# Hand pump for oil drums, with a drip tray

**Who and why**
- Garages, farms and small plants draw oil and diesel from 205 litre drums by hand. They want quick filling and no oil on the floor.
- The product is a hand pump that screws into the drum. Its tray returns drips to the drum.

**Volume and cost**
- 8,000 a year.
- Factory cost: 45 euros or less.

**Fits**
- Drum bung: G2 thread (ISO 228).
- Drum floor: 850 to 900 mm below the bung's face.

**Targets**
- At least 400 mL a stroke.
- At most 100 N at the hand in steady pumping.
- Diesel, and oils up to 150 mm²/s and 60 °C.
- Holds its prime between strokes.
- Takes a can 140 mm across and 350 mm tall under the outlet, weighing 4.5 kg when full.
- Drips and small spills run back by themselves, also with the full can in place. Grit stays out, and the tray is covered when idle.
- The outlet turns to suit the user, and the pump's height can be set.
- Mass: 7 kg or less.

**Abuse and life**
- A user pushes with 180 N against a blocked outlet. Nothing bends or leaks.
- 60,000 strokes.
- Used under a roof, for oil and diesel only.

**Delivery**
- Parcel with no side over 500 mm. The buyer may screw the larger pieces together.

**The maker**
- A lubrication-equipment firm with its own machining and assembly. Its suppliers cover forging, sand and die casting, sheet-metal work, welding, tube work, plastics and rubber, springs, coatings and standard hardware.

## Design

## What the hand has to lift

The outlet stands about 1.45 m above the drum floor, so the static head is 1.45 × 880 × 9.81 = 12.5 kPa. Thick oil adds drag. With a 1.5 s stroke (0.31 L/s) and a spout of 15 mm bore, 241 mm long, the loss is 128 × 0.132 × 0.241 × 0.00031 / (π × 0.015⁴) = 8 kPa. The suction tube adds about 4 kPa. I design for 200 N on the piston rod in steady work, and for 200 N on the grip as the rare push, a little above the brief's 180 N.

## Getting 400 mL from one push

| Option | Size at 400 mL | Verdict |
|---|---|---|
| Piston inside the suction tube, about 29 mm bore | 606 mm stroke | Too long for one push |
| 60 mm bore above the drum, with lever | 141 mm stroke | Half the force, but cylinder and rod each about 70 mm longer |
| 84 mm bore above the drum, with lever | 72 mm stroke | Chosen, with 84 mm of travel |

The sweep is π/4 × 84² × 84 = 465 mL, for about 270 mm of hand travel. Head and tube drag load the piston with 25 kPa × 5,542 mm² = 139 N, which leaves about 60 N for valves and seals.

The foot valve is a 3 mm rubber disc at the bottom of the cylinder. It holds the column between strokes. A steel disc on the piston passes oil upward on the return. Each valve has six 12 mm ports and 4 mm of lift.

## A straight rod from a swinging lever

The rod pin is 80 mm from the fulcrum. With a fixed fulcrum the pin would wander 80 − √(80² − 42²) = 12 mm sideways, so the joint would need a sliding slot. I put the fulcrum on two stamped links that rock on the top cap. Plain pins then do all the work, which suits the cost aim.

The price is a changing ratio, from 2.9 to 4.5, and a side thrust on the rod. The gland nut guides the rod and a PTFE ring guides the piston. The rod is 10 mm C45, because at 200 N on the grip the bending at the gland is an estimated 28 Nm: 28,000 / 98 = 285 MPa. An 8 mm rod would see 557 MPa.

## Keeping the body shut

Threading the cylinder into both caps would take two large threads per pump. Three bought M5 tie rods cost less and clamp the caps, the cylinder and the valve plate metal on metal. At 2 Nm each rod pulls 2 / (0.2 × 0.005) = 2 kN.

A 200 N push straight down, 340 mm from the axis, gives 68 Nm. Without friction the blocked pump reaches 200 × 4.5 / 5,463 mm² = 1.65 bar, or about 1 kN on the top cap. The links press the cap down again, but I take the full 1 kN off the 6 kN clamp to be safe. The remaining 5 kN on a ring of 43 mm radius holds 5,000 × 0.043 / 2 = 107 Nm before the joint opens. The O-rings lie in grooves and the gasket in a rebate, so the bolt torque doesn't set their squeeze.

## Down through the bung

The suction tube is 33.7 mm pipe. It slides and turns in the bung adapter, and one wing screw clamps it. Notches keep its foot open on the drum floor. The parcel rules out a single tube of 1.15 m, and two halves would be about 575 mm each. Three sections have a longest piece of 415 mm.

The upper two have a 4 mm wall, which leaves metal under their male threads. The top one also carries the 68 Nm: 29 MPa in its plain shank. With the foot on the drum floor, the lower joints stay inside the drum, free of lever load.

## Sending the drips home

A drain to the second bung would need a hose and another fitting. Instead the tray's arm leads into a collar around the tube, and the oil runs down beside the tube inside the adapter. The same path vents the drum. The collar swivels, so the tray can follow the outlet.

The arm falls 3° toward the collar. The collar's spigot has 0.1 mm of play over 13 mm, or 0.4°, so under a loaded tray the arm still falls toward the collar. The strainer's slots are 1.5 mm wide, and the gap around the tube in the collar is about 2 mm. A can 140 mm across would cover every slot, so eight beads, pressed up 2 mm between the outer slots, hold it clear of them. A hinged lid covers the tray.

The spout screws into the top cap with an O-ring and a lock nut, so it can be aimed. Its nozzle insert has eight ribs to straighten the jet.

## Materials and processes at 8,000 a year

Die casting pays for its tools at this volume and leaves little to machine. Aluminium also serves the mass limit: a steel cylinder of the same size would weigh about 0.9 kg against 0.3 kg.

| Pieces | Material | Process | What it asks of the shape |
|---|---|---|---|
| Caps, piston, lever, adapter, collar, tray | Aluminium A380 | Pressure die casting, then local machining | Even walls, draft, 0.5 mm stock on turned seats |
| Elbow | Zinc | Die casting with two slides | Straight tapered cores |
| Cylinder | 6063-T6 | Drawn tube, turned, bored, anodised | Lead-ins for the seals |
| Suction sections, arm, spout | S235 tube | Sawn, threaded, zinc plated; spout bent | Wall left under each thread; straight ends on the spout |
| Rod; gland nut | C45; brass C360 | Turned; rod hard chromed | Smooth seal path |
| Links, valve disc, strainer, lid | DC01 | Stamped or drawn; lid painted, the rest zinc plated | Holes clear of bends |
| Hinge bracket, valve plate | S355 | Stamped, zinc plated | Same |
| Foot rivet | C10C | Cold headed, zinc plated | Tail to upset under the plate |
| Foot disc, gasket | NBR | Steel-rule die | Flat shapes |
| Spring seat; insert; wing head | POM; PP; PA6 | Injection moulding | Draft, even walls |
| Valve spring | Stainless 304 | Coiled | Preload when fitted |

Bought parts are the tie rods, screws, nuts, washers, pins, clips, O-rings, guide and back-up rings, grip plug and lid rivets.

## Order of assembly

1. Lay the gasket, the riveted foot valve and an O-ring in the bottom cap, then add the cylinder.
2. Build the piston, its valve and seals on the rod, and push it in.
3. Add the top cap with its O-ring and tighten the tie rods evenly to 2 Nm. Screw in the gland nut with its seal.
4. Screw in the spout with the piston down, so that the bend swings over the rod. Pin on the links and lever.
5. Screw in the top tube. Slide on the adapter and collar, and fit their screws.
6. Add the lower tubes, arm, tray, strainer and lid.

For the parcel, the buyer does steps 5 and 6, with sealant on the tube and arm threads.

## Check against the brief

The model that follows still has the present lever, spout and gussets, and no wire mesh under the strainer; the changes called for below hold up its release, all of them, since each answers a missed target or a failed check.

| Target | Verdict |
|---|---|
| 400 mL a stroke | Met by displacement: 465 mL |
| 100 N at the hand | Missed in part. Estimated 86 N with oiled guides and the hand following the grip's arc; about 150 N if it pushes straight down at the end of the stroke. Dry guides at first priming also exceed 100 N, but the target is for steady pumping. The lever must carry its grip higher, so that it swings about evenly above and below the fulcrum, and must be longer too: height alone would leave an estimated 288 N on the rod, guide friction included, at a ratio of 2.7, or 107 N. Hand force, bending of rod and lever, the tie rods' clamp and packed size then have to be worked out again |
| 150 mm²/s, 60 °C | To be tested |
| Holds prime | To be tested; a leaking tube thread loses it, including those the buyer makes up |
| G2 bung, floor at 850 to 900 mm | Met: the tube slides, and reaches 1,117 − 88 = 1,029 mm below the bung's face |
| Can 140 × 350 mm | Missed in part; met for a can with a wide mouth: 162 mm strainer, and at least 420 mm under the outlet. The outlet lies about 50 mm off the tray's centre, so a can with a narrow mouth has to be held up to it. A longer spout must bring the outlet over that mouth and point it straight down, since the present 20° outward slant would carry the stream past it. Its extra drag adds to the hand force and its reach to the packed size, and both have to be worked out |
| Drains with 4.5 kg | To be tested. On a level drum about 2.5° of fall is left, and the strainer's beads keep 2 mm open under the can. Filled with oil of 150 mm²/s, that gap passes 9.81 × sin 2.5° × 0.002³ / (12 × 0.00015) = 1.9 × 10⁻⁶ m²/s, or 0.19 mL/s for each 100 mm of width, so a spill of 10 mL takes about a minute. About 1 mL stays in the sump. Strength under the can isn't shown: the arm's threads and the collar's spigot have to be worked out for 45 N at 227 mm |
| Grit stays out | Missed in part: the strainer's slots stop pieces over 1.5 mm wide, and finer grit passes. A fine wire mesh must go under the slots; how fine it can be with 150 mm²/s oil still running through has to be tested |
| Covered tray | Met: lid and tray are both 170 mm across; the open lid stays by weight alone, and a knock shuts it |
| Outlet and height adjustable | Movement met as drawn: the spout swings 245° and the tube slides. Height and direction rely on one wing screw's friction, and its hold against a 200 N push has yet to be worked out. The higher grip will sweep where the spout now swings out over the lever, so the swing that is left has to be checked |
| 7 kg | Estimated 6.0 kg as drawn, to be weighed; the longer lever and spout add to it and must be counted in |
| 180 N push | To be tested; the present lever's highest nominal stress is an estimated 96 MPa at 200 N, and A380 yields at 160 |
| 60,000 strokes | To be tested. The present lever does not suit 200 N on every stroke. The working load gives it 96 × 86 / 200 = 41 MPa, or 72 MPa at 150 N; the new lever's fatigue life, notches and pores included, must be calculated |
| Under a roof, oil and diesel | Met by plating, paint and NBR seals, which resist mineral oil and diesel; it would not last in water |
| 500 mm parcel | Met with the present lever and spout: longest tube 415 mm, pump unit about 420 mm with the grip down |
| 45 euros | Not costed; die castings, stamped links, plain pins and tie rods serve it, but the costing, changes included, must be done before release |

One more weak spot stays open. At 2 Nm the toes of the bottom cap's gussets are expected to yield slightly, once. The gussets, now 3 to 4 mm thick, must be thickened and their stress recalculated before release. The tie rods must not be tightened further.

design.py (build123d, millimetres) builds the pieces and their assembly, and ends with product, the parts list, where each made piece names the folder of its shop programs. Its other words: bodies: what moves as one, the first standing still; joins: how the copies of a body hold; joints: a tree, each at 0 in the pose drawn; after: joints that move first; holds_by: the pair that keeps a setting, or hand, or load; flexible: thin and springy; stops: copies that meet at the end of a range; loops: pins that close a linkage; springs: their two ends; order: each copy with the way it comes from, and how far; show: about six seconds of the product at work; stands: false if it is held, hung or bolted down; mounted: what a wall, door or bench holds; comes_out: pulls right out; carries: the load of its use; yearly: how many are made in a year; spec: the ratings, loads, sizes and flows of such a product; turn: leaves its place by turning. Part 1 of 2:

FILE: design.py
"""Lever piston drum pump, 465 mL a stroke, with a swivelling drain-back tray."""
from functools import cache
from math import cos, radians, sin

from build123d import *


CUT = Mode.SUBTRACT
UP = (Align.CENTER, Align.CENTER, Align.MIN)
DOWN = (Align.CENTER, Align.CENTER, Align.MAX)
DRAFT, STOCK = 1.5, 0.5  # of the die castings

# Suction tube: 1 in pipe, up to 34.2 across
PIPE_D, FOOT_L, SECTION_L = 33.7, 397, 360
FOOT_BORE = 29.7  # the lightest wall that takes the flush thread
PIPE_BORE = 25.7  # EN 10255 heavy in the two upper sections
JOINT_D, JOINT_PITCH, JOINT_L, JOINT_RELIEF = 31, 1, 22, 2  # flush threads, which lie in the drum and bear no lever load
STUB_D, STUB_PITCH, STUB_L, SHANK_L, SHANK_HOLE = 33.25, 2.309, 33, 15, 33.35  # G1, ISO 228, above a full-wall shank that fits the cap
NOTCH_W, NOTCH_H, NOTCH_TURN = 12, 11, -55

# Cylinder and caps
BORE, CYLINDER_D, CYLINDER_L = 84, 90, 144
END_D, END_L, RECESS_D = 89, 7, 89.15  # the cylinder's turned ends bottom in the caps, metal on metal
LEAD, LEAD_L = 0.7, 1.5  # lead-ins for the seals
END_SEAL, END_GROOVE_D, END_GROOVE_W, END_GROOVE_AT = 2, 92.1, 2.7, 1.8  # cord, and its groove in each recess, from the cylinder's end
FLANGE_D, TIE_R, TIE_D, TIE_HOLE, TIE_L, TIE_THREAD, LUG_TIP = 103, 57.5, 5, 5.5, 150, 16, 64  # the tie rods are tightened to 2 Nm
INLET_D, INLET_H, STEP_D, STEP_H, BASE_LUG_H, BASE_H, BASE_FLOOR = 42, 28, 78, 39, 7.5, 51, 43
TOP_LUG_H, TOP_RIM_H, TOP_DECK, TOP_FLOOR = 10, 18, 14, 10
TOP_H, GLAND_Z, BOSS_D, EAR_T, EAR_R = 45, 42, 28, 8, 7.5  # spout boss, gland boss and link ear
GASKET_D, GASKET_BORE, GASKET_T, REBATE_D, REBATE_H = 76, 69, 2, 76.6, 1.6  # 60 Shore A, in a rebate under the valve plate
GLAND_D, GLAND_PITCH, GLAND_L, GLAND_AF, GLAND_HEAD, GUIDE_D = 18, 1, 14, 22, 6, 10.1
ROD_SEAL, ROD_GROOVE_D, ROD_GROOVE_W, ROD_GROOVE_AT = 2.5, 14.3, 3.3, 1.3  # cord, and its groove in the gland nut's head
SPOUT_SEAL, SPOUT_SEAL_D, SPOUT_SEAL_ROOM, BACKUP_T, SPOUT_TAP = 2.5, 21.7, 4.5, 1.3, 28.5

# Piston and valves
ROD_D, ROD_L, ROD_TOP = 10, 133, 7  # cold-drawn bar; from the valve face to the pin, and beyond it
TIP_D, TIP_L = 9, 11  # necked, so that the rod seal passes the pin hole untouched
STUD_D, STUD_PITCH, STUD_L, STUD_THREAD, STUD_HOLE = 8, 1.25, 26, 15, 8.1  # its nut is tightened to 10 Nm
WASHER_D, WASHER_T, WASHER_SINK = 16, 1.6, 0.4  # ISO 7089 M8 on both sides of the hub; the upper lies below the valve face
CLIP_D, CLIP_W = 8, 1.05  # groove for a DIN 6799 clip
PISTON_D, PISTON_H, CROWN_D, CROWN_H, LAND_END, HUB_H = 83.2, 27, 78, 2.5, 21.5, 12
RING, GROOVE_D, GROOVE_W, GROOVE_TOP = 3.5, 77.8, 4.7, 6
BAND_T, BAND_W, BAND_GROOVE_D, BAND_GROOVE_W, BAND_TOP = 1.5, 6, 80.9, 6.2, 13  # the guide ring takes the links' side thrust
PORTS, PORT_D, PORT_R, DISC_D, LIFT = 6, 12, 18, 56, 4  # the same in both valves
DISC_T, DISC_HOLE, FOOT_DISC_T, FOOT_DISC_HOLE, PLATE_D, PLATE_T, PLATE_HOLE = 1.5, 10.3, 3, 8.6, 88.6, 2, 5.1
SPRING_D, SPRING_WIRE, SPRING_L, SPRING_FREE, SEAT_D, SEAT_T = 15, 1, 12, 15, 18, 1.5
STEM_D, STEM_HEAD_D, STEM_HEAD_H, TAIL_D, UPSET_D, UPSET_H = 8, 16, 2.5, 5, 7.5, 2  # foot rivet

# Lever and links; the lever's origin is its fulcrum, and its x runs to the rod pin
ARM, LEVER_ANGLE, PIN_D, PIN_HOLE = 80, 42, 4.95, 5
PIN_PLAY, PIN_END, PIN_CLIP_T = 0.8, 3, 0.7  # end play under the clip, since the lever is left as cast across its parting
HEAD_W, WEB_W, FORK_W, FORK_R, CHANNEL_W, FORK_GAP = 15, 7, 20, 11, 6.2, 10.2
WEB_BLEND = 3  # from the web up to flange and head
CHANNEL_BLEND = 2.5  # in the channel's roof and end
GRIP_AT, GRIP_SLOPE, GRIP_D, GRIP_L, PLUG_H = (-213, -42.5), 18, 22, 94, 4
PLUG_D, PLUG_L = 15, 10
LINK_L, LINK_W, LINK_T, LINK_END_R, LINK_LEAN = 66, 16, 3, 7, 15
JOGGLE, JOGGLE_ANGLE, JOGGLE_R, JOGGLE_FROM = 4.3, 30, 3, 13  # it starts so far below the upper pin

# Spout and nozzle; spout and arm are tube with an M20 x 1.5 thread
TUBE_D = 20
TUBE_WALL, TUBE_PITCH, TUBE_IN, TUBE_TAP = 2.5, 1.5, 20, 23
SPOUT_AT = (11, 32)  # behind the rod
SPOUT_IN, SPOUT_THREAD, WAIST_D, WAIST_L = 25.5, 36, 17.7, 6  # an adjustable stud, whose seal lies in a DIN 76 waist
SPOUT_RISE, SPOUT_BEND, SPOUT_R, SPOUT_RUN, SPOUT_TURN = 73, 70, 50, 107, -22
SPOUT_SWING, SPOUT_SET, TRAY_SET = [-30, 215], 10, -7  # from one side of the lever to the other; and the turns of spout and tray in use
ELBOW_D, ELBOW_RIM_D, ELBOW_IN, ELBOW_OUT, ELBOW_BLEND = 25, 27, 31, 33, 3
INSERT_D, INSERT_CORE_D, INSERT_RIBS = 20, 11, 8
INSERT_L, RIB_L, BARB_D, BARB_L, SLIT_W, CATCH_D, CATCH_W = 14, 5, 20.8, 2.7, 2, 22, 3  # its fingers snap into a groove, which also clears the gate's vestige on one barb

# Bung adapter and drain collar
BUNG_D, BUNG_PITCH, BUNG_RELIEF = 59.6, 2.309, 3.5  # G2, ISO 228
ADAPTER_Z, ADAPTER_H, HEX_AF, HEX_CORNER, HEX_Z, HEX_H = 870, 60, 65, 36.5, 17, 7.5
NECK_D, CUP_Z, CUP_D, WING_Z, KEEPER_Z = 47, 38, 55, 36, 52.5
CUP_BORE, CUP_FLOOR, SLIDE_D = 46, 44, 34.5
COLLAR_BORE = 35  # clear of the tube when that is clamped on the adapter's ribs
SPIGOT_D, SPIGOT_L, TRACK_D, TRACK_W, GUIDE_Z = 45.9, 14, 42.4, 3.5, 33
COLLAR_D, COLLAR_H, PAD_W, PAD_Y, THUMB_Z, THUMB_L = 45, 45, 20, 25, 26, 20
SOCKET_Z, SOCKET_D, SOCKET_L, FALL, ARM_L, SWIVEL = 21, 28, 42, 3, 185, 3
WING_L, WING_SPAN, WING_TURN = 30, 38, 15  # the wings turn clear of the drum's head

# Tray and lid; the tray's origin is on the arm's axis, under its middle
TRAY_D, TRAY_WALL, RIM_Z, RIM_TOP, CONE_Z, SUMP_W, SUMP_L, SUMP_BLEND = 170, 2.5, 34, 44, 17, 28, 40, 4
SLEEVE_DRAFT = 2.5  # on the inner end of the sleeve that takes the arm
LEDGE_Z, STRAINER_D, STRAINER_T = 37, 162, 1.2
SLOT_W, SLOT_L, SLOT_RINGS = 1.5, 14, ((18, 12), (40, 24), (62, 24))  # finer than the drain's gap in the collar
BEADS, BEAD_R, BEAD_L, BEAD_H, BEAD_SINK = 8, 66, 12, 2, 2  # they hold a can clear of the slots; their round section is centred below the sheet
TAB_X, TAB_W, TAB_H, TAB_FLAT = 78.3, 16, 14, 77.7  # a tab to lift the strainer by: start of its bend, and the flat edge beside it
HINGE_X, HINGE_Z, HINGE_HOLE, KNUCKLE_T, KNUCKLE_PLAY = -101, 49, 5.2, 6, 0.5
HEEL_Z = 38  # lower edge of the pads that stop the open lid
LID_T, LID_SKIRT, LID_H, LID_FLAT_D, LID_GAP, LID_OPEN = 1.5, 7.5, 15, 140, 0.5, 88
BRACKET_T, BRACKET_R, BRACKET_W, BRACKET_TAIL, BRACKET_NOSE = 3, 2.5, 27, 21, 10
TONGUE_W, TONGUE_L, RIVET_X, RIVET_HOLE = 16, 65, (41, 56), 4.1

# What follows from these
BASE_Z = FOOT_L + 2 * SECTION_L
PLATE_Z = BASE_Z + BASE_FLOOR
CYLINDER_Z = PLATE_Z + PLATE_T
PISTON_Z = CYLINDER_Z + CYLINDER_L
TOP_Z = PISTON_Z - TOP_FLOOR
CLIP_Z = DISC_T + SPRING_L + SEAT_T
ROD_PIN = Vector(0, 0, PISTON_Z + ROD_L)
FULCRUM = ROD_PIN - Vector(cos(radians(LEVER_ANGLE)), 0, sin(radians(LEVER_ANGLE))) * ARM
LINK_PIN = FULCRUM + Vector(sin(radians(LINK_LEAN)), 0, -cos(radians(LINK_LEAN))) * LINK_L
STROKE = ROD_PIN.Z - FORK_R - (TOP_Z + GLAND_Z + GLAND_HEAD)
EAR = Plane.XZ.shift_origin((LINK_PIN.X, 0, LINK_PIN.Z - TOP_Z))
TIES = [Rot(0, 0, 120 * k) * Pos(TIE_R, 0) for k in range(3)]
GRIP = Plane((GRIP_AT[0], 0, GRIP_AT[1]), x_dir=(0, 1, 0), z_dir=(-cos(radians(GRIP_SLOPE)), 0, -sin(radians(GRIP_SLOPE))))
SOCKET = Plane((0, 0, SOCKET_Z), x_dir=(0, 1, 0), z_dir=(cos(radians(FALL)), 0, sin(radians(FALL))))
WEB_Z = RIM_TOP + LID_GAP + LID_H - HINGE_Z  # from the hinge to the bracket's web
HEEL_X = HINGE_X - (WEB_Z + (HINGE_Z - HEEL_Z) * cos(radians(LID_OPEN))) / sin(radians(LID_OPEN))
KNUCKLE_Y = BRACKET_W / 2 - BRACKET_T - KNUCKLE_PLAY - KNUCKLE_T / 2
LID_SHUT = LID_OPEN + 0.1  # its far edge meets the tray first
DROP = BASE_Z - (ADAPTER_Z + ADAPTER_H + COLLAR_H)  # from the pump down to the collar
JOGGLE_RUN = (JOGGLE - (2 * JOGGLE_R + LINK_T) * (1 - cos(radians(JOGGLE_ANGLE)))) / sin(radians(JOGGLE_ANGLE))


def figure(points, plane=Plane.XZ):
    """A polygon on the plane; a third number rounds that corner."""
    with BuildSketch(plane) as sketch:
        Polygon(*[p[:2] for p in points], align=None)
        for x, y, radius in (p for p in points if len(p) == 3):
            fillet(sketch.vertices().sort_by_distance((x, y, 0))[0], radius)
    return sketch.sketch


def strip(start, end, width, z):
    """A level rectangle along x."""
    return figure([(start, -width / 2), (end, -width / 2), (end, width / 2), (start, width / 2)], Plane.XY.offset(z))


def spun(points):
    """The solid of a half section (radius, height) about z."""
    with BuildPart() as body:
        revolve(figure(points), Axis.Z)
    return body.part


def bore(d, start, end, at=Plane.XY):
    """Cuts a round hole along the z of a plane."""
    add(Solid.make_cylinder(d / 2, end - start, at.offset(start)), mode=CUT)


def disc(d, thickness, hole, rings=(), ring_hole=PORT_D):
    """A flat disc with a middle hole and rings (radius, count) of holes."""
    with BuildPart() as plate:
        with BuildSketch():
            Circle(d / 2)
            Circle(hole / 2, mode=CUT)
            for radius, count in rings:
                with PolarLocations(radius, count):
                    Circle(ring_hole / 2, mode=CUT)
        extrude(amount=thickness)
    return plate.part


# ---- Suction tube

def spigot():
    """Half section of the male end of a tube whose shoulder is at z = 0."""
    r, root = JOINT_D / 2, JOINT_D / 2 - 0.7
    return [(PIPE_BORE / 2, -JOINT_L), (root, -JOINT_L), (r, 0.7 - JOINT_L), (r, -JOINT_RELIEF), (root, -JOINT_RELIEF), (root, 0),
            (PIPE_D / 2 - 0.5, 0), (PIPE_D / 2, 0.5)]


def mouth(z, inside):
    """Half section of the female end, at z, of a tube of that bore."""
    r, core, end = JOINT_D / 2, (JOINT_D - JOINT_PITCH) / 2, z - JOINT_L - 2
    return [(PIPE_D / 2, z - 0.5), (PIPE_D / 2 - 0.5, z), (r, z), (r, end), (core, end), (core, end - 2), (inside / 2, end - 2)]


def make_top_tube():
    r, top = STUB_D / 2, SECTION_L + STUB_L
    with BuildPart() as tube:
        revolve(figure([*spigot(), (PIPE_D / 2, SECTION_L - 1), (r, SECTION_L), (r, top - 1.6), (r - 1.6, top), (PIPE_BORE / 2, top)]), Axis.Z)
    return tube.part


def make_suction_tube():
    with BuildPart() as tube:
        revolve(figure([*spigot(), *mouth(SECTION_L, PIPE_BORE)]), Axis.Z)
    return tube.part


def make_foot_tube():
    with BuildPart() as tube:
        revolve(figure([(FOOT_BORE / 2, 0), (PIPE_D / 2, 0), *mouth(FOOT_L, FOOT_BORE)]), Axis.Z)
        with BuildSketch(Plane.YZ):
            SlotOverall(2 * NOTCH_H, NOTCH_W, rotation=90)
        extrude(amount=PIPE_D, both=True, mode=CUT)
    return tube.part


# ---- Pump body

def flange(z):
    """Outline of both caps, with three tie-rod lugs."""
    with BuildSketch(Plane.XY.offset(z)) as outline:
        Circle(FLANGE_D / 2)
        with PolarLocations(0, len(TIES)):
            add(figure([(46, -13), (LUG_TIP, -5, 3), (LUG_TIP, 5, 3), (46, 13)], Plane.XY))
        fillet([v for v in outline.vertices() if abs(Vector(v).length - FLANGE_D / 2) < 0.01], 12)
    return outline.sketch


BASE_ROOM = [(0, SHANK_L), (14.6, SHANK_L), (15, STUB_L, 1.5), (33, STUB_L, 2), (33.5, BASE_FLOOR - REBATE_H + STOCK), (37.8, BASE_FLOOR - REBATE_H + STOCK),
             (38, BASE_FLOOR + STOCK), (44.05, BASE_FLOOR + STOCK), (44.35, BASE_H), (0, BASE_H)]
TOP_ROOM = [(0, 0), (47, 0), (46.6, 4, 1), (44.2, 4), (43.9, TOP_FLOOR - STOCK), (35, TOP_FLOOR - STOCK), (34.7, 14, 2), (12, 27, 2), (0, 27)]


@cache
def cast_bottom_cap():
    lug_top, rim = STEP_H + BASE_LUG_H, FLANGE_D / 2 - 0.2
    with BuildPart() as cap:
        extrude(flange(lug_top), -BASE_LUG_H, taper=1)
        revolve(figure([(0, 0), (INLET_D / 2, 0, 1.5), (INLET_D / 2 + 0.5, INLET_H, 3), (STEP_D / 2 - 0.4, INLET_H, 2), (STEP_D / 2, STEP_H, 1.5),
                        (rim - 1, STEP_H), (rim - 1, lug_top), (rim, lug_top), (rim - 0.1, BASE_H, 0.8), (0, BASE_H)]), Axis.Z)
        for lug in TIES:  # gussets
            loft([lug * Pos(-14, 0, STEP_H) * Face.make_rect(12, 4), lug * Pos(-19, 0, INLET_H + 2) * Face.make_rect(2, 3)])
        with Locations((0, 0, STEP_H)), Locations(*TIES):
            Cone(1.8, 1.5, BASE_LUG_H, align=UP, mode=CUT)
        add(spun(BASE_ROOM), mode=CUT)
        Cone(16.3, 15.8, SHANK_L, align=UP, mode=CUT)
    return cap.part


def make_bottom_cap():
    with BuildPart() as cap:
        add(cast_bottom_cap())
        bore(RECESS_D, BASE_FLOOR, BASE_H)
        bore(END_GROOVE_D, END_GROOVE_AT, END_GROOVE_AT + END_GROOVE_W, Plane.XY.offset(BASE_FLOOR + PLATE_T))
        bore(REBATE_D, BASE_FLOOR - REBATE_H, BASE_H)
        bore(STUB_D, 0, BASE_FLOOR)
        bore(SHANK_HOLE, 0, SHANK_L)
        with Locations(*TIES):
            Hole(TIE_D / 2)
    return cap.part


@cache
def cast_top_cap():
    x, z, rim = EAR.origin.X, EAR.origin.Z, FLANGE_D / 2 - 0.2
    with BuildPart() as cap:
        extrude(figure([(x - 8.5, TOP_DECK), (x + 22, TOP_DECK), (x + 4.5, z + EAR_R, 6), (x - EAR_R, z + EAR_R, 6)]), EAR_T, both=True)
        with BuildSketch(Plane.XY.offset(TOP_DECK)):  # draft on the link ear
            Rectangle(2 * FLANGE_D, EAR_T)
        extrude(amount=TOP_H, taper=1, mode=Mode.INTERSECT)
        extrude(flange(TOP_LUG_H), -TOP_LUG_H, taper=-1)
        revolve(figure([(0, TOP_LUG_H), (rim, TOP_LUG_H), (rim - 0.2, TOP_RIM_H, 1.5), (rim - 3.5, TOP_RIM_H, 1), (rim - 4, TOP_DECK, 1), (42, TOP_DECK, 2),
                        (BOSS_D / 2 + 0.3, 30.5, 2), (BOSS_D / 2, GLAND_Z), (0, GLAND_Z)]), Axis.Z)
        with Locations((*SPOUT_AT, TOP_DECK)):
            Cone(BOSS_D / 2 + 0.5, BOSS_D / 2, TOP_H - TOP_DECK, align=UP)
        add(spun(TOP_ROOM), mode=CUT)
        add(spun([(0, 27), (7.6, 27), (8.2, GLAND_Z), (0, GLAND_Z)]), mode=CUT)
        with Locations(SPOUT_AT):
            add(spun([(0, 13), (8.1, 13, 1), (9, TOP_H), (0, TOP_H)]), mode=CUT)
        with Locations(*TIES):
            Cone(2, 2.4, TOP_LUG_H, align=UP, mode=CUT)
    return cap.part


def make_top_cap():
    spout = Plane((*SPOUT_AT, TOP_H))
    with BuildPart() as cap:
        add(cast_top_cap())
        bore(RECESS_D, 0, TOP_FLOOR)
        bore(END_GROOVE_D, -END_GROOVE_AT - END_GROOVE_W, -END_GROOVE_AT, Plane.XY.offset(TOP_FLOOR))
        bore(GLAND_D, 0, GLAND_Z)
        bore(TUBE_D - TUBE_PITCH, -SPOUT_TAP - 3, 0, spout)
        bore(TUBE_D, -SPOUT_TAP, 0, spout)
        bore(SPOUT_SEAL_D, -SPOUT_SEAL_ROOM, 0, spout)
        with Locations(spout):
            Cone(SPOUT_SEAL_D / 2, SPOUT_SEAL_D / 2 + 0.6, 1, align=DOWN, mode=CUT)
        bore(PIN_HOLE, -EAR_T, EAR_T, EAR)
        with Locations(*TIES):
            Hole(TIE_HOLE / 2)
    return cap.part


def make_cylinder():
    r, end = BORE / 2, END_D / 2
    foot = [(r, LEAD_L), (r + LEAD, 0), (end - LEAD, 0), (end, LEAD_L), (end, END_L), (CYLINDER_D / 2, END_L + 1)]
    with BuildPart() as tube:
        revolve(figure([*foot, *[(x, CYLINDER_L - z) for x, z in reversed(foot)]]), Axis.Z)
    return tube.part


def make_gasket():
    return disc(GASKET_D, GASKET_T, GASKET_BORE)


def make_gland_nut():
    """It holds the rod seal in its head, and guides the rod below that, in the oil."""
    r, root, guide = GLAND_D / 2, GLAND_D / 2 - 0.7, GUIDE_D / 2
    with BuildPart() as nut:
        revolve(figure([(guide, -GLAND_L), (root, -GLAND_L), (r, 0.7 - GLAND_L), (r, -1.5), (root, -1.5), (root, 0), (guide, 0)]), Axis.Z)
        with BuildSketch():
            RegularPolygon(GLAND_AF / 2, 6, major_radius=False)
            Circle(guide, mode=CUT)
        extrude(amount=GLAND_HEAD)
        bore(ROD_GROOVE_D, ROD_GROOVE_AT, ROD_GROOVE_AT + ROD_GROOVE_W)
    return nut.part


# ---- Piston and valves

def make_piston_rod():
    r, stud, tip, top = ROD_D / 2, STUD_D / 2, TIP_D / 2, ROD_L + ROD_TOP
    with BuildPart() as rod:
        revolve(figure([(0, -STUD_L), (stud - 0.9, -STUD_L), (stud, 0.9 - STUD_L), (stud, -WASHER_SINK), (r, -WASHER_SINK), (r, CLIP_Z), (CLIP_D / 2, CLIP_Z),
                        (CLIP_D / 2, CLIP_Z + CLIP_W), (r, CLIP_Z + CLIP_W), (r, top - TIP_L - 2), (tip, top - TIP_L), (tip, top - 0.5), (tip - 0.5, top), (0, top)]), Axis.Z)
        bore(PIN_HOLE, -ROD_D, ROD_D, Plane.XZ.shift_origin((0, 0, ROD_L)))
    return rod.part


PISTON_ROOM = [(0, -PISTON_H), (36.8, -PISTON_H), (36, -4, 1.5), (9.5, -4, 1.5), (9, -HUB_H), (3.8, -HUB_H), (3.3, STOCK), (0, STOCK)]

@cache
def cast_piston():
    r = PISTON_D / 2
    with BuildPart() as piston:
        revolve(figure([(0, STOCK), (r + STOCK, STOCK), (r + 0.2, -LAND_END), (40.3, -LAND_END), (40, -PISTON_H), (0, -PISTON_H)]), Axis.Z)
        add(spun(PISTON_ROOM), mode=CUT)
        with BuildSketch(Plane.XY.offset(-3)):  # ribs between the ports
            with PolarLocations(22.5, PORTS, 180 / PORTS):
                Rectangle(30, 2.6)
        extrude(amount=-7, taper=2)
        with Locations((0, 0, STOCK)), PolarLocations(PORT_R, PORTS):
            Cone(PORT_D / 2 + 0.2, PORT_D / 2, 4 + STOCK, align=DOWN, mode=CUT)
    return piston.part

def make_piston():
    r, out = PISTON_D / 2, PISTON_D
    with BuildPart() as piston:
        add(cast_piston())
        revolve(figure([(0, 0), (CROWN_D / 2, 0), (CROWN_D / 2, -CROWN_H), (r - 0.5, -CROWN_H), (r, -CROWN_H - 0.5), (r, -PISTON_H),
                        (out, -PISTON_H), (out, 1), (0, 1)]), Axis.Z, mode=CUT)
        for root, width, top in (GROOVE_D, GROOVE_W, GROOVE_TOP), (BAND_GROOVE_D, BAND_GROOVE_W, BAND_TOP):
            add(Pos(0, 0, -top - width) * disc(BORE, width, root), mode=CUT)
        CounterBoreHole(STUD_HOLE / 2, WASHER_D / 2 + 0.25, WASHER_T + WASHER_SINK)
    return piston.part


def make_valve_disc():
    return disc(DISC_D, DISC_T, DISC_HOLE)


def make_valve_spring():
    return disc(SPRING_D, SPRING_L, SPRING_D - 2 * SPRING_WIRE)


def make_spring_seat():
    """Its sleeve centres the spring and stops the disc."""
    with BuildPart() as seat:
        revolve(figure([(5.15, SEAT_T), (SEAT_D / 2 - 0.1, SEAT_T), (SEAT_D / 2, 0), (6.4, 0), (6.3, LIFT - SPRING_L), (5.25, LIFT - SPRING_L)]), Axis.Z)
    return seat.part


def make_valve_plate():
    return disc(PLATE_D, PLATE_T, PLATE_HOLE, [(PORT_R, PORTS)])


def make_foot_disc():
    return disc(DISC_D, FOOT_DISC_T, FOOT_DISC_HOLE)


def rivet_top():
    """Half section of the foot rivet above the plate: the disc lifts on its stem."""
    neck = FOOT_DISC_T + LIFT
    return [(TAIL_D / 2, 0), (STEM_D / 2, 0), (STEM_D / 2, neck), (STEM_HEAD_D / 2, neck), (STEM_HEAD_D / 2, neck + STEM_HEAD_H - 0.5),
            (STEM_HEAD_D / 2 - 0.5, neck + STEM_HEAD_H), (0, neck + STEM_HEAD_H)]


def make_foot_rivet():
    return spun([(0, -PLATE_T - UPSET_H), (UPSET_D / 2, -PLATE_T - UPSET_H, 0.8), (UPSET_D / 2, -PLATE_T), (TAIL_D / 2, -PLATE_T), *rivet_top()])


# ---- Lever

LEVER_SIDE = [(-217.5, -34.5), (-117, -30.5, 10), (-43, 24.5, 14), (66, 13), (66, -0.5), (11, 1.5, 8), (1, -8.5, 8), (-8, -2.5, 8), (-24, 1, 30), (-40, 1.5, 30),
              (-61, -11.5, 40), (-90, -50, 55), (-212, -52.5)]
LEVER_RECESS = [(-214, -39, 4), (-115.5, -34.7, 12), (-42, 20, 10), (-25.5, 18.5, 8), (-23.5, -8), (-80, -70), (-207, -65)]
FORK_SIDE = [(63, 14.2, 2.5), (ARM + FORK_R, 11, 10.5), (ARM + FORK_R, -FORK_R, 10.5), (ARM - 6, -FORK_R, 8), (ARM - 13, -2.5, 5), (61, -1)]
GRIP_CORE = [(0, 4), (5.5, 4, 2), (7.2, GRIP_L), (0, GRIP_L)]


@cache
def lever_slot():
    """The channel for the links and the gap of the fork, open below."""
    with BuildPart() as slot:
        extrude(strip(-21, ARM, CHANNEL_W, 19), -150, taper=-1)
        extrude(figure([(-30, -150), (100, -150), (100, 5.5), (-30, 19.5)]), FORK_W, both=True, mode=Mode.INTERSECT)
        fillet(slot.edges(), CHANNEL_BLEND)
        extrude(strip(ARM - 12, 2 * ARM, FORK_GAP, 18), -150, taper=-1)
    return slot.part


@cache
def cast_lever():
    with BuildPart() as lever:
        extrude(figure(LEVER_SIDE), HEAD_W / 2, taper=2)
        fillet(lever.faces().sort_by(Axis.Y)[0].edges(), 1.2)
        recess = extrude(figure(LEVER_RECESS, Plane.XZ.offset(HEAD_W / 2)), (WEB_W - HEAD_W) / 2, taper=3, mode=Mode.PRIVATE)
        add(recess.fillet(WEB_BLEND, recess.faces().sort_by(Axis.Y)[-1].edges()), mode=CUT)
        extrude(figure(FORK_SIDE), FORK_W / 2, taper=DRAFT)
        fillet(lever.faces().filter_by(Axis.Y).sort_by(Axis.Y)[0].edges(), 1.2)
        mirror(about=Plane.XZ)
        add(GRIP * spun([(0, -1), (GRIP_D / 2 - 1.5, 0), (GRIP_D / 2, 1.5), (GRIP_D / 2, GRIP_L), (0, GRIP_L)]))
        add(GRIP * spun(GRIP_CORE), mode=CUT)
        add(lever_slot(), mode=CUT)
    return lever.part


def make_lever():
    with BuildPart() as lever:
        add(cast_lever())
        bore(PLUG_D, GRIP_L - PLUG_L - 2, GRIP_L, GRIP)
        with Locations(Plane.XZ), Locations((0, 0), (ARM, 0)):
            Hole(PIN_HOLE / 2)
    return lever.part


def make_link():
    """The upper pin is at the origin; two links lie back to back there and spread over the cap's ear."""
    radius, end = JOGGLE_R + LINK_T / 2, LINK_L + LINK_W / 2
    with BuildPart() as link:
        with BuildSketch(Plane.YZ):
            with BuildLine():
                top = Line((LINK_T / 2, LINK_W / 2), (LINK_T / 2, -JOGGLE_FROM))
                out = JernArc(top @ 1, top % 1, radius, JOGGLE_ANGLE)
                run = Line(out @ 1, out @ 1 + out % 1 * JOGGLE_RUN)
                back = JernArc(run @ 1, run % 1, radius, -JOGGLE_ANGLE)
                Line(back @ 1, (LINK_T / 2 + JOGGLE, -end))
            trace(line_width=LINK_T)
        extrude(amount=LINK_W, both=True)
        with BuildSketch(Plane.XZ), Locations((0, -LINK_L / 2)):
            RectangleRounded(LINK_W, LINK_L + LINK_W, LINK_END_R)
            with GridLocations(0, LINK_L, 1, 2):
                Circle(PIN_HOLE / 2, mode=CUT)
        extrude(amount=LINK_W, both=True, mode=Mode.INTERSECT)
    return link.part


# ---- Spout

@cache
def spout_path():
    with BuildLine(Plane.XZ) as path:
        rise = Line((0, 0), (0, SPOUT_RISE))
        bend = JernArc(rise @ 1, rise % 1, SPOUT_R, -SPOUT_BEND)
        Line(bend @ 1, bend @ 1 + bend % 1 * SPOUT_RUN)
    return Wire(path.edges())


def make_spout():
    """Its lock nut sets the direction and shuts the seal in at the waist."""
    with BuildPart() as spout:
        with BuildSketch():
            Circle(TUBE_D / 2)
            Circle(TUBE_D / 2 - TUBE_WALL, mode=CUT)
        sweep(path=spout_path())
        with Locations((0, 0, TUBE_IN)):
            add(disc(TUBE_D + 1, WAIST_L, WAIST_D), mode=CUT)
    return spout.part


INLET, OUTLET = Plane.YZ.reverse(), Plane.XY.reverse()  # the elbow's legs, from its corner
ELBOW_CORES = [INLET * spun([(0, -8.5), (8.3, -8.5, 8), (9, ELBOW_IN), (0, ELBOW_IN)]),
               OUTLET * spun([(0, 0), (7.8, 0), (8.8, ELBOW_OUT - INSERT_L - 2), (9.4, ELBOW_OUT), (0, ELBOW_OUT)])]


@cache
def cast_elbow():
    r, rim = ELBOW_D / 2, ELBOW_RIM_D / 2
    with BuildPart() as elbow:
        for leg, length, keep in (INLET, ELBOW_IN, Keep.TOP), (OUTLET, ELBOW_OUT, Keep.BOTTOM):
            whole = leg * spun([(0, -r), (r, -r, r - 0.5), (r, length - 5), (rim, length - 3.5, 1), (rim, length, 0.8), (0, length)])
            add(whole.split(Plane((0, 0, 0), z_dir=(-1, 0, 1)), keep))
        with BuildSketch(Plane.YZ.offset(-ELBOW_BLEND - r)):  # blend in the crook
            Circle(r - 0.1)
        revolve(axis=Axis((-ELBOW_BLEND - r, 0, -ELBOW_BLEND - r), (0, 1, 0)), revolution_arc=90)
        add(ELBOW_CORES, mode=CUT)
    return elbow.part


def make_elbow():
    with BuildPart() as elbow:
        add(cast_elbow())
        bore(TUBE_D - TUBE_PITCH, ELBOW_IN - TUBE_TAP - 3, ELBOW_IN, INLET)
        bore(TUBE_D, ELBOW_IN - TUBE_TAP, ELBOW_IN, INLET)
        bore(INSERT_D, ELBOW_OUT - INSERT_L, ELBOW_OUT, OUTLET)
        bore(CATCH_D, ELBOW_OUT - INSERT_L, ELBOW_OUT - INSERT_L + CATCH_W, OUTLET)
    return elbow.part


def insert_slits():
    with BuildPart() as slits:
        with BuildSketch(Plane.XY.offset(RIB_L)), PolarLocations(INSERT_D / 2, INSERT_RIBS, 180 / INSERT_RIBS):
            Rectangle(6, SLIT_W)
        extrude(amount=INSERT_L, taper=-1)
    return slits.solids()


def make_nozzle_insert():
    r, barb = INSERT_D / 2 - 0.02, INSERT_L - BARB_L
    with BuildPart() as insert:
        revolve(figure([(4.3, 0), (r - 0.12, 0), (r, barb), (BARB_D / 2, barb), (BARB_D / 2, barb + 0.8), (r - 0.3, INSERT_L),
                        (r - 1, INSERT_L), (r - 1.1, RIB_L), (4.4, RIB_L)]), Axis.Z)
        with BuildSketch():  # the ports between the ribs
            Circle(r - 1.2)
            Circle(INSERT_CORE_D / 2, mode=CUT)
            with PolarLocations(r, INSERT_RIBS):
                Rectangle(INSERT_D, 1.2, mode=CUT)
        extrude(amount=RIB_L, taper=-0.6, mode=CUT)
        add(insert_slits(), mode=CUT)
    return insert.part


# ---- Bung adapter and drain collar

@cache
def adapter_room():
    """The drain runs down between four ribs that guide the tube; a fifth carries the wing screw."""
    with BuildPart() as room:
        revolve(figure([(0, 0), (25.7, 0), (25.2, HEX_Z - 1, 2), (20.4, HEX_Z + 5, 2), (20, CUP_FLOOR), (0, CUP_FLOOR)]), Axis.Z)
        with BuildSketch(Plane.XY.offset(CUP_FLOOR)):
            with PolarLocations(22.2, 4, 45):
                Rectangle(12, 4.4)
        extrude(amount=6 - CUP_FLOOR, taper=1, mode=CUT)
        extrude(strip(17.7, 24, 11, CUP_FLOOR), WING_Z - 6 - CUP_FLOOR, taper=DRAFT, mode=CUT)
    return room.part


CUP_ROOM = [(0, CUP_FLOOR), (CUP_BORE / 2 - 0.8, CUP_FLOOR), (CUP_BORE / 2 - 0.3, ADAPTER_H), (0, ADAPTER_H)]


@cache
def cast_adapter():
    r, neck, cup, top = BUNG_D / 2, NECK_D / 2, CUP_D / 2, HEX_Z + HEX_H
    with BuildPart() as adapter:
        with BuildSketch(Plane.XZ), Locations((0, (top + CUP_Z) / 2)):  # ribs and screw boss between hexagon and cup
            Rectangle(5, CUP_Z - top + 6)
        extrude(amount=cup, both=True, taper=DRAFT)
        with BuildSketch(Plane.YZ.reverse()), Locations((0, (top + CUP_Z) / 2)):
            Rectangle(4, CUP_Z - top + 6)
        extrude(amount=cup)
        add(Solid.make_cylinder(6, cup, Plane.YZ.shift_origin((0, 0, WING_Z))))
        Cylinder(cup - 0.2, ADAPTER_H, rotation=(0, 0, 45), align=UP, mode=Mode.INTERSECT)
        revolve(figure([(0, 0), (r + 0.3, 0), (r + 0.6, HEX_Z), (HEX_CORNER, HEX_Z), (HEX_CORNER, top - 0.4), (neck, top + 0.4, 1.5), (neck, CUP_Z - 0.4, 1.5),
                        (cup, CUP_Z), (cup, ADAPTER_H, 0.5), (0, ADAPTER_H)]), Axis.Z)
        with BuildSketch():
            RegularPolygon(HEX_AF / 2, 6, major_radius=False)
        extrude(amount=ADAPTER_H, mode=Mode.INTERSECT)
        add([adapter_room(), spun(CUP_ROOM)], mode=CUT)
    return adapter.part


WING = Plane.YZ.shift_origin((0, 0, WING_Z))
KEEPERS = [side.shift_origin((0, 0, KEEPER_Z)) for side in (Plane.XZ, Plane.YZ)]


def make_adapter():
    r, root = BUNG_D / 2, BUNG_D / 2 - 1.6
    with BuildPart() as adapter:
        add(cast_adapter())
        revolve(figure([(root, 0), (r, 1.6), (r, HEX_Z - BUNG_RELIEF), (root, HEX_Z - BUNG_RELIEF), (root, HEX_Z), (HEX_AF, HEX_Z), (HEX_AF, 0)]), Axis.Z, mode=CUT)
        bore(SLIDE_D, 0, ADAPTER_H)
        bore(CUP_BORE, CUP_FLOOR + 1, ADAPTER_H)
        bore(6, 0, CUP_D, WING)
        for keeper in KEEPERS:
            bore(3, 0, CUP_D, keeper)
    return adapter.part


def make_wing_head():
    """Moulded over the head of an ISO 4017 M6 bolt, whose origin it shares."""
    tip = WING_SPAN / 2
    with BuildPart() as head:
        extrude(figure([(0, -5), (7, -5.5, 3), (tip, -1.5, 1.5), (tip, 9.5, 1.5), (9, 8.5, 5), (0, 5), (-9, 8.5, 5), (-tip, 9.5, 1.5), (-tip, -1.5, 1.5), (-7, -5.5, 3)]),
                2.2, both=True, taper=5)
        revolve(figure([(0, -7.3), (6.3, -7, 0.8), (7.7, 0, 5), (7.5, 6.3, 2), (0, 7)]), Axis.Z)
        add(make_bolt(6, WING_L, 10, 4), mode=CUT)
    return head.part


COLLAR_ROOM = [(0, -SPIGOT_L), (19.6, -SPIGOT_L), (18.8, GUIDE_Z - 2, 1), (16.6, GUIDE_Z), (0, GUIDE_Z)]
GUIDE_ROOM = [(0, GUIDE_Z), (16.6, GUIDE_Z), (17, COLLAR_H), (0, COLLAR_H)]
SOCKET_CORE = Plane.YZ.shift_origin((0, 0, SOCKET_Z + 1.6))
SOCKET_ROOM = [(0, 14), (7.6, 14), (8.4, SOCKET_L + 1), (0, SOCKET_L + 1)]
THUMB = Plane.XZ.shift_origin((0, 0, THUMB_Z))


@cache
def cast_collar():
    r, cup, socket = COLLAR_D / 2, CUP_D / 2 - 0.5, SOCKET_D / 2
    with BuildPart() as collar:
        revolve(figure([(0, -SPIGOT_L), (SPIGOT_D / 2 + 0.3, -SPIGOT_L), (SPIGOT_D / 2 + 0.6, 0), (cup, 0), (cup, 3.5, 2), (r, 10, 2), (r, COLLAR_H, 2), (0, COLLAR_H)]), Axis.Z)
        add(SOCKET * spun([(0, 0), (socket, 0), (socket, SOCKET_L - 4), (socket + 1.5, SOCKET_L - 3.5, 1), (socket + 1.5, SOCKET_L, 1), (0, SOCKET_L)]))
        fillet(collar.edges(Select.NEW), 2)
        with BuildSketch(Plane.XZ.offset(17)), Locations((0, 24)):  # pad for the thumb screw
            RectangleRounded(PAD_W + 1, 34, 1.5)
        extrude(amount=PAD_Y - 17, taper=4)
        with BuildSketch(Plane.XZ), Locations((31, SOCKET_Z + 1)):  # ejector pads
            Circle(4.5)
        extrude(amount=socket + 0.3, both=True, taper=2)
        add([spun(COLLAR_ROOM), spun(GUIDE_ROOM), SOCKET_CORE * spun(SOCKET_ROOM)], mode=CUT)
    return collar.part


def make_collar():
    r, root, track = SPIGOT_D / 2, TRACK_D / 2, KEEPER_Z - ADAPTER_H
    with BuildPart() as collar:
        add(cast_collar())
        revolve(figure([(r - 1, -SPIGOT_L), (r, 1 - SPIGOT_L), (r, track - TRACK_W / 2), (root, track - TRACK_W / 2), (root, track + TRACK_W / 2),
                        (r, track + TRACK_W / 2), (r, 0), (CUP_D, 0), (CUP_D, -SPIGOT_L)]), Axis.Z, mode=CUT)
        bore(COLLAR_BORE, 0, COLLAR_H)
        bore(TUBE_D - TUBE_PITCH, 0, SOCKET_L, SOCKET)
        bore(TUBE_D, SOCKET_L - TUBE_TAP, SOCKET_L, SOCKET)
        bore(5, 0, PAD_Y, THUMB)
    return collar.part


def make_drain_arm():
    return disc(TUBE_D, ARM_L, TUBE_D - 2 * TUBE_WALL)


# ---- Tray and lid

def sump(half, mouth, floor):
    """A round-bottomed trough under the tray's middle, from x = mouth."""
    with BuildPart() as trough:
        extrude(figure([(mouth, -half), (half, -half, half - 0.5), (half, half, half - 0.5), (mouth, half)], Plane.XY.offset(floor)), RIM_Z - floor, taper=-DRAFT)
        fillet(trough.edges().group_by(Axis.Z)[0].sort_by(Axis.X)[1:], half - 2)
    return trough.part


DRAIN = Plane.YZ.reverse()
SLEEVE_END = Plane((TUBE_TAP - SUMP_L, 0, 0), z_dir=(-cos(radians(SLEEVE_DRAFT)), 0, -sin(radians(SLEEVE_DRAFT))))
DRAIN_ROOM = [(0, SUMP_L - TUBE_TAP - 3), (8.4, SUMP_L - TUBE_TAP - 3), (9, SUMP_L + 1), (0, SUMP_L + 1)]


@cache
def tray_room():
    r = TRAY_D / 2 - TRAY_WALL
    with BuildPart() as room:
        add(sump(SUMP_W / 2 - 3.2, 3 - SUMP_L, 3.2 - SUMP_W / 2))
        add(Solid.make_cylinder(SUMP_W / 2, 2 * SUMP_L, DRAIN).split(SLEEVE_END), mode=CUT)  # leaves a sleeve for the arm's thread
        revolve(figure([(0, CONE_Z + TRAY_WALL), (r - 5, LEDGE_Z - 1), (r - 4.8, LEDGE_Z), (r - 0.5, LEDGE_Z, 0.8), (r, RIM_TOP), (0, RIM_TOP)]), Axis.Z)
    return room.part


@cache
def knuckle_slabs():
    """The drafted thickness of the two hinge knuckles."""
    with BuildPart() as slabs:
        with BuildSketch(Plane.XY.offset(RIM_TOP)), GridLocations(0, 2 * KNUCKLE_Y, 1, 2):
            Rectangle(2 * TRAY_D, KNUCKLE_T)
        extrude(amount=20, both=True, taper=DRAFT)
    return slabs.part


@cache
def cast_tray():
    r, pad = TRAY_D / 2, TONGUE_W / 2 - KNUCKLE_PLAY
    heel = [(HEEL_X, -pad), (HEEL_X + 6, -pad - 6), (0, -pad - 6)]  # the open lid's bracket lies flat on it
    with BuildPart() as tray:
        extrude(figure([(HEEL_X - 2, HEEL_Z), (2 - r, HEEL_Z), (2 - r, RIM_TOP), (-r - 1.5, RIM_TOP),
                        (HINGE_X + 4, HINGE_Z + 6.5, 6), (HINGE_X - 5.5, HINGE_Z + 6.5, 6)]), BRACKET_W, both=True)
        extrude(figure([*heel, *[(x, -y) for x, y in reversed(heel)]], Plane.XY.offset(HEEL_Z)), 20, taper=90 - LID_OPEN, mode=Mode.INTERSECT)
        add(knuckle_slabs(), mode=Mode.INTERSECT)
        revolve(figure([(0, CONE_Z), (r - 0.6, RIM_Z, 1.5), (r, RIM_TOP), (0, RIM_TOP)]), Axis.Z)
        add(sump(SUMP_W / 2, -SUMP_L, -SUMP_W / 2) - spun([(0, CONE_Z + 1), (r, RIM_Z + 1), (0, RIM_Z + 1)]))
        fillet(tray.edges(Select.NEW), SUMP_BLEND)
        with Locations((r, 0, RIM_TOP)):  # a flat where the gate is trimmed off
            Box(2, 14, 3, align=(Align.MAX, Align.CENTER, Align.MAX))
        add([tray_room(), DRAIN * spun(DRAIN_ROOM)], mode=CUT)
    return tray.part


def make_tray():
    with BuildPart() as tray:
        add(cast_tray())
        bore(TUBE_D, SUMP_L - TUBE_TAP - 1, SUMP_L + 1, DRAIN)
        bore(HINGE_HOLE, -BRACKET_W, BRACKET_W, Plane.XZ.shift_origin((HINGE_X, 0, HINGE_Z)))
    return tray.part


SLOTS = [spot for ring in SLOT_RINGS for spot in PolarLocations(*ring)]


def bead(r):
    """A round-ended bar along z, for one face of the strainer's beads."""
    end = BEAD_L / 2 + r
    return spun([(0, -end), (r, -end, r - 0.1), (r, end, r - 0.1), (0, end)])


def make_strainer():
    t = STRAINER_T
    with BuildPart() as strainer:
        with BuildSketch():
            Circle(STRAINER_D / 2)
            split(bisect_by=Plane.YZ.offset(TAB_FLAT), keep=Keep.BOTTOM)
            with Locations(*SLOTS):
                SlotOverall(SLOT_L, SLOT_W, mode=CUT)
        extrude(amount=t)
        extrude(figure([(TAB_X - t, 0), (TAB_X + 2 * t, 0, 2 * t), (TAB_X + 2 * t, TAB_H), (TAB_X + t, TAB_H), (TAB_X + t, t, t), (TAB_X - t, t)]), TAB_W / 2, both=True)
        fillet(strainer.edges().group_by(Axis.Z)[-1].filter_by(Axis.X), 3)
        for k in range(BEADS):  # pressed up midway between two slots
            place = Rot(0, 0, (k + 0.5) * 360 / BEADS) * Pos(BEAD_R, 0, -BEAD_SINK) * Rot(0, 90, 0)
            add((place * bead(BEAD_SINK + BEAD_H + t)).split(Plane.XY.offset(t / 2), Keep.TOP))
            add(place * bead(BEAD_SINK + BEAD_H), mode=CUT)
    return strainer.part


def lid_form(inset, foot=0):
    """Half section of the lid's outside, or of a face so far within it, down to z = foot."""
    r, flat = TRAY_D / 2 - inset, LID_FLAT_D / 2
    slope = (LID_H - LID_SKIRT) / (TRAY_D / 2 - flat)
    sink = inset * (1 + slope ** 2) ** 0.5
    return [(0, foot), (r, foot), (r, LID_SKIRT + inset * slope - sink, 5 - inset), (flat - (sink - inset) / slope, LID_H - inset, 20 - inset), (0, LID_H - inset)]

def make_lid():
    with BuildPart() as lid:
        revolve(figure(lid_form(0)), Axis.Z)
        revolve(figure(lid_form(LID_T)), Axis.Z, mode=CUT)
        with Locations(*[(HINGE_X + x, 0) for x in RIVET_X]):
            Hole(RIVET_HOLE / 2)
    return lid.part


CHEEK = [(-BRACKET_TAIL, WEB_Z - 5.5, 1), (-2, -8, 7), (BRACKET_NOSE, -5.5, 7)]
TONGUE = [(BRACKET_NOSE, TONGUE_W / 2), (TONGUE_L, TONGUE_W / 2, 3)]


def make_hinge_bracket():
    """The hinge is at the origin."""
    t, top = BRACKET_T, WEB_Z + BRACKET_T
    with BuildPart() as bracket:
        for half, z, radius, mode in (BRACKET_W / 2, top, BRACKET_R + t, Mode.ADD), (BRACKET_W / 2 - t, WEB_Z, BRACKET_R, CUT):
            extrude(figure([(-half, -10), (half, -10), (half, z, radius), (-half, z, radius)], Plane.YZ), TONGUE_L, both=True, mode=mode)
        extrude(figure([(-BRACKET_TAIL, top), *CHEEK, (BRACKET_NOSE, top)]), BRACKET_W, both=True, mode=Mode.INTERSECT)
        extrude(figure([(BRACKET_NOSE, 0), *TONGUE, (TONGUE_L, 0)], Plane.XY.offset(WEB_Z)), t)
        mirror(about=Plane.XZ)
        bore(HINGE_HOLE, -BRACKET_W, BRACKET_W, Plane.XZ)
        with Locations(*[(x, 0) for x in RIVET_X]):
            Hole(RIVET_HOLE / 2)
    return bracket.part

# ---- Bought parts

def make_nut(d, across, height, collar=0):
    with BuildPart() as nut:
        with BuildSketch():
            RegularPolygon(across / 2, 6, major_radius=False)
        extrude(amount=height)
        edge, corner = height / 8, across * 0.58
        revolve(figure([(0, 0), (across / 2, 0), (corner, edge), (corner, height - edge), (across / 2, height), (0, height)]), Axis.Z, mode=Mode.INTERSECT)
        if collar:
            with Locations((0, 0, height)):
                Cone(0.47 * across, 0.4 * across, collar, align=UP)
        if d:
            Hole(d / 2)
    return nut.part


def shank(d, length):
    return [(0, -length), (d / 2 - 0.5, -length), (d / 2, 0.5 - length), (d / 2, 0)]


def make_bolt(d, length, across, head):
    with BuildPart() as bolt:
        add(make_nut(0, across, head))
        revolve(figure([*shank(d, length), (0, 0)]), Axis.Z)
    return bolt.part


def make_keeper_screw():
    with BuildPart() as screw:
        revolve(figure([*shank(3, 6), (2.8, 0), (2.8, 2.4, 1.2), (0, 2.4)]), Axis.Z)
        with Locations((0, 0, 2.4)), PolarLocations(0, 2, 0, 180):
            Box(3, 0.7, 1.4, align=DOWN, mode=CUT)
    return screw.part


def make_thumb_screw():
    with BuildPart() as screw:
        revolve(figure([*shank(5, THUMB_L), (2.5, 2), (0, 2)]), Axis.Z)
        with BuildSketch(Plane.XZ), Locations((0, 6.5)):
            Ellipse(7.5, 6)
        extrude(amount=1.3, both=True)
    return screw.part


def make_grip_plug():
    # Its ribs are 16 across when free, and are drawn as they lie in the bore
    r, stem = GRIP_D / 2, PLUG_D / 2
    ribs = [p for z in (-3, -6, -9) for p in ((stem - 1, z + 1), (stem + 0.04, z + 1), (stem + 0.04, z), (stem - 1, z - 0.8))]
    return spun([(0, PLUG_H), (r, PLUG_H, 1.5), (r, 0), (stem - 1, 0), *ribs, (stem - 2.5, -PLUG_L), (stem - 2.5, 1.5), (0, 1.5)])


def make_pin(grip):
    r, near, end = PIN_D / 2, -grip - PIN_PLAY, -grip - PIN_END
    far = near - PIN_CLIP_T - 0.05
    return spun([(0, end), (r, end, 0.4), (r, far), (2, far), (2, near), (r, near), (r, 0), (4, 0), (4, 1.5, 0.8), (0, 1.5)])


def make_clip(groove, outside, thickness):
    with BuildPart() as clip:
        add(disc(outside, thickness, groove))
        with Locations((outside / 2, 0)):
            Box(outside, 0.8 * groove, 2 * thickness, mode=CUT)
    return clip.part


def make_cut_ring(inside, outside, height, gap):
    with BuildPart() as ring:
        add(disc(outside, height, inside))
        with Locations((0, outside / 2, height / 2)):  # the scarf cut
            Box(gap, outside / 2, 3 * height, rotation=(0, 45, 0), mode=CUT)
    return ring.part


def make_o_ring(inside, cord):
    return Torus((inside + cord) / 2, cord / 2)


def make_lid_rivet():
    grip = LID_T + BRACKET_T
    with BuildPart() as rivet:
        with Locations((0, 0, 2.4)):
            Sphere(3.75, align=DOWN)
        split(bisect_by=Plane.XY)
        mirror(about=Plane.XY.offset(-grip / 2))
        Cylinder(2, grip, align=DOWN)
    return rivet.part


# ---- Places

FRONT = Rot(90, 0, 0)
piston_at, top_at, adapter_at = Pos(0, 0, PISTON_Z), Pos(0, 0, TOP_Z), Pos(0, 0, ADAPTER_Z)
gland_at = top_at * Pos(0, 0, GLAND_Z)
end_seals_at = [Pos(0, 0, z + side * (END_GROOVE_AT + END_GROOVE_W / 2)) for z, side in ((CYLINDER_Z, 1), (PISTON_Z, -1))]
lever_at = Pos(FULCRUM) * Rot(0, -LEVER_ANGLE, 0)
link_at = Pos(FULCRUM) * Rot(0, -LINK_LEAN, 0)
spout_at = top_at * Pos(*SPOUT_AT, TOP_H - SPOUT_IN) * Rot(0, 0, SPOUT_TURN)
elbow_at = spout_at * Pos(spout_path() @ 1) * Rot(0, SPOUT_BEND - 90, 0) * Pos(ELBOW_IN - TUBE_IN, 0)
collar_at = adapter_at * Pos(0, 0, ADAPTER_H) * Rot(0, 0, SWIVEL)
arm_at = collar_at * SOCKET.location * Pos(0, 0, SOCKET_L - TUBE_IN)
tray_at = collar_at * Pos(0, 0, SOCKET_Z) * Rot(0, -FALL, 0) * Pos(SOCKET_L + ARM_L - 2 * TUBE_IN + SUMP_L, 0)
hinge_at = tray_at * Pos(HINGE_X, 0, HINGE_Z)
bracket_at = hinge_at * Rot(0, -LID_OPEN, 0)
wing_at = adapter_at * WING.location * Pos(0, 0, PIPE_D / 2 + WING_L) * Rot(0, 0, 90 + WING_TURN)
thumb_at = collar_at * THUMB.location * Pos(0, 0, PIPE_D / 2 + THUMB_L) * Rot(0, 0, 40)
pins_at = [Pos(p) * FRONT * Pos(0, 0, w / 2) for p, w in ((LINK_PIN, HEAD_W), (FULCRUM, HEAD_W), (ROD_PIN, FORK_W))]

if __name__ == "__main__":
    end_seal, washer = make_o_ring(88, END_SEAL), disc(WASHER_D, WASHER_T, 8.4)
    tie_rod, link, link_pin, pin_clip = make_bolt(TIE_D, TIE_L, 8, 3.5), make_link(), make_pin(HEAD_W), make_clip(4, 9, PIN_CLIP_T)
    keeper_screw, lid_rivet = make_keeper_screw(), make_lid_rivet()
    assembly = Compound(children=[
        Rot(0, 0, NOTCH_TURN) * make_foot_tube(),  # Foot tube-1
        Pos(0, 0, FOOT_L) * make_suction_tube(),  # Suction tube-1
        Pos(0, 0, FOOT_L + SECTION_L) * make_top_tube(),  # Top tube-1
        Pos(0, 0, BASE_Z) * make_bottom_cap(),  # Bottom cap-1
        Pos(0, 0, PLATE_Z - (GASKET_T + REBATE_H) / 2) * make_gasket(),  # Gasket-1
        Pos(0, 0, PLATE_Z) * make_valve_plate(),  # Valve plate-1
        Pos(0, 0, PLATE_Z + PLATE_T) * make_foot_disc(),  # Foot disc-1
        Pos(0, 0, PLATE_Z + PLATE_T) * make_foot_rivet(),  # Foot rivet-1
        Pos(0, 0, CYLINDER_Z) * make_cylinder(),  # Cylinder-1
        *[place * end_seal for place in end_seals_at],  # Cylinder seal
        top_at * make_top_cap(),  # Top cap-1
        *[top_at * Pos(0, 0, TOP_LUG_H) * lug * tie_rod for lug in TIES],  # Tie rod
        gland_at * Pos(0, 0, ROD_GROOVE_AT + ROD_GROOVE_W / 2) * make_o_ring(ROD_D, ROD_SEAL),  # Rod seal-1
        gland_at * make_gland_nut(),  # Gland nut-1
        piston_at * make_piston_rod(),  # Piston rod-1
        piston_at * make_piston(),  # Piston-1
        piston_at * Pos(0, 0, -GROOVE_TOP - GROOVE_W / 2) * make_o_ring(GROOVE_D, RING),  # Piston seal-1
        piston_at * Pos(0, 0, -BAND_TOP - (BAND_GROOVE_W + BAND_W) / 2) * make_cut_ring(BAND_GROOVE_D, BAND_GROOVE_D + 2 * BAND_T, BAND_W, 2),  # Guide ring-1
        *[piston_at * Pos(0, 0, -z - WASHER_T) * washer for z in (WASHER_SINK, HUB_H)],  # Piston washer
        piston_at * Pos(0, 0, -HUB_H - WASHER_T) * Rot(180, 0, 0) * make_nut(STUD_D, 13, 6.8, 2.4),  # Piston nut-1
        piston_at * make_valve_disc(),  # Valve disc-1
        piston_at * Pos(0, 0, DISC_T) * make_valve_spring(),  # Valve spring-1
        piston_at * Pos(0, 0, DISC_T + SPRING_L) * make_spring_seat(),  # Spring seat-1
        piston_at * Pos(0, 0, CLIP_Z) * make_clip(8, 16, 1),  # Rod clip-1
        lever_at * make_lever(),  # Lever-1
        lever_at * GRIP.location * Pos(0, 0, GRIP_L) * make_grip_plug(),  # Grip plug-1
        *[link_at * Rot(0, 0, turn) * link for turn in (0, 180)],  # Link
        *[place * link_pin for place in pins_at[:2]],  # Link pin
        pins_at[2] * make_pin(FORK_W),  # Rod pin-1
        *[place * Pos(0, 0, -w - PIN_PLAY - PIN_CLIP_T) * pin_clip for place, w in zip(pins_at, (HEAD_W, HEAD_W, FORK_W))],  # Pin clip
        spout_at * make_spout(),  # Spout-1
        spout_at * Pos(0, 0, SPOUT_IN - (SPOUT_SEAL_ROOM + BACKUP_T) / 2) * make_o_ring(17.5, SPOUT_SEAL),  # Spout seal-1
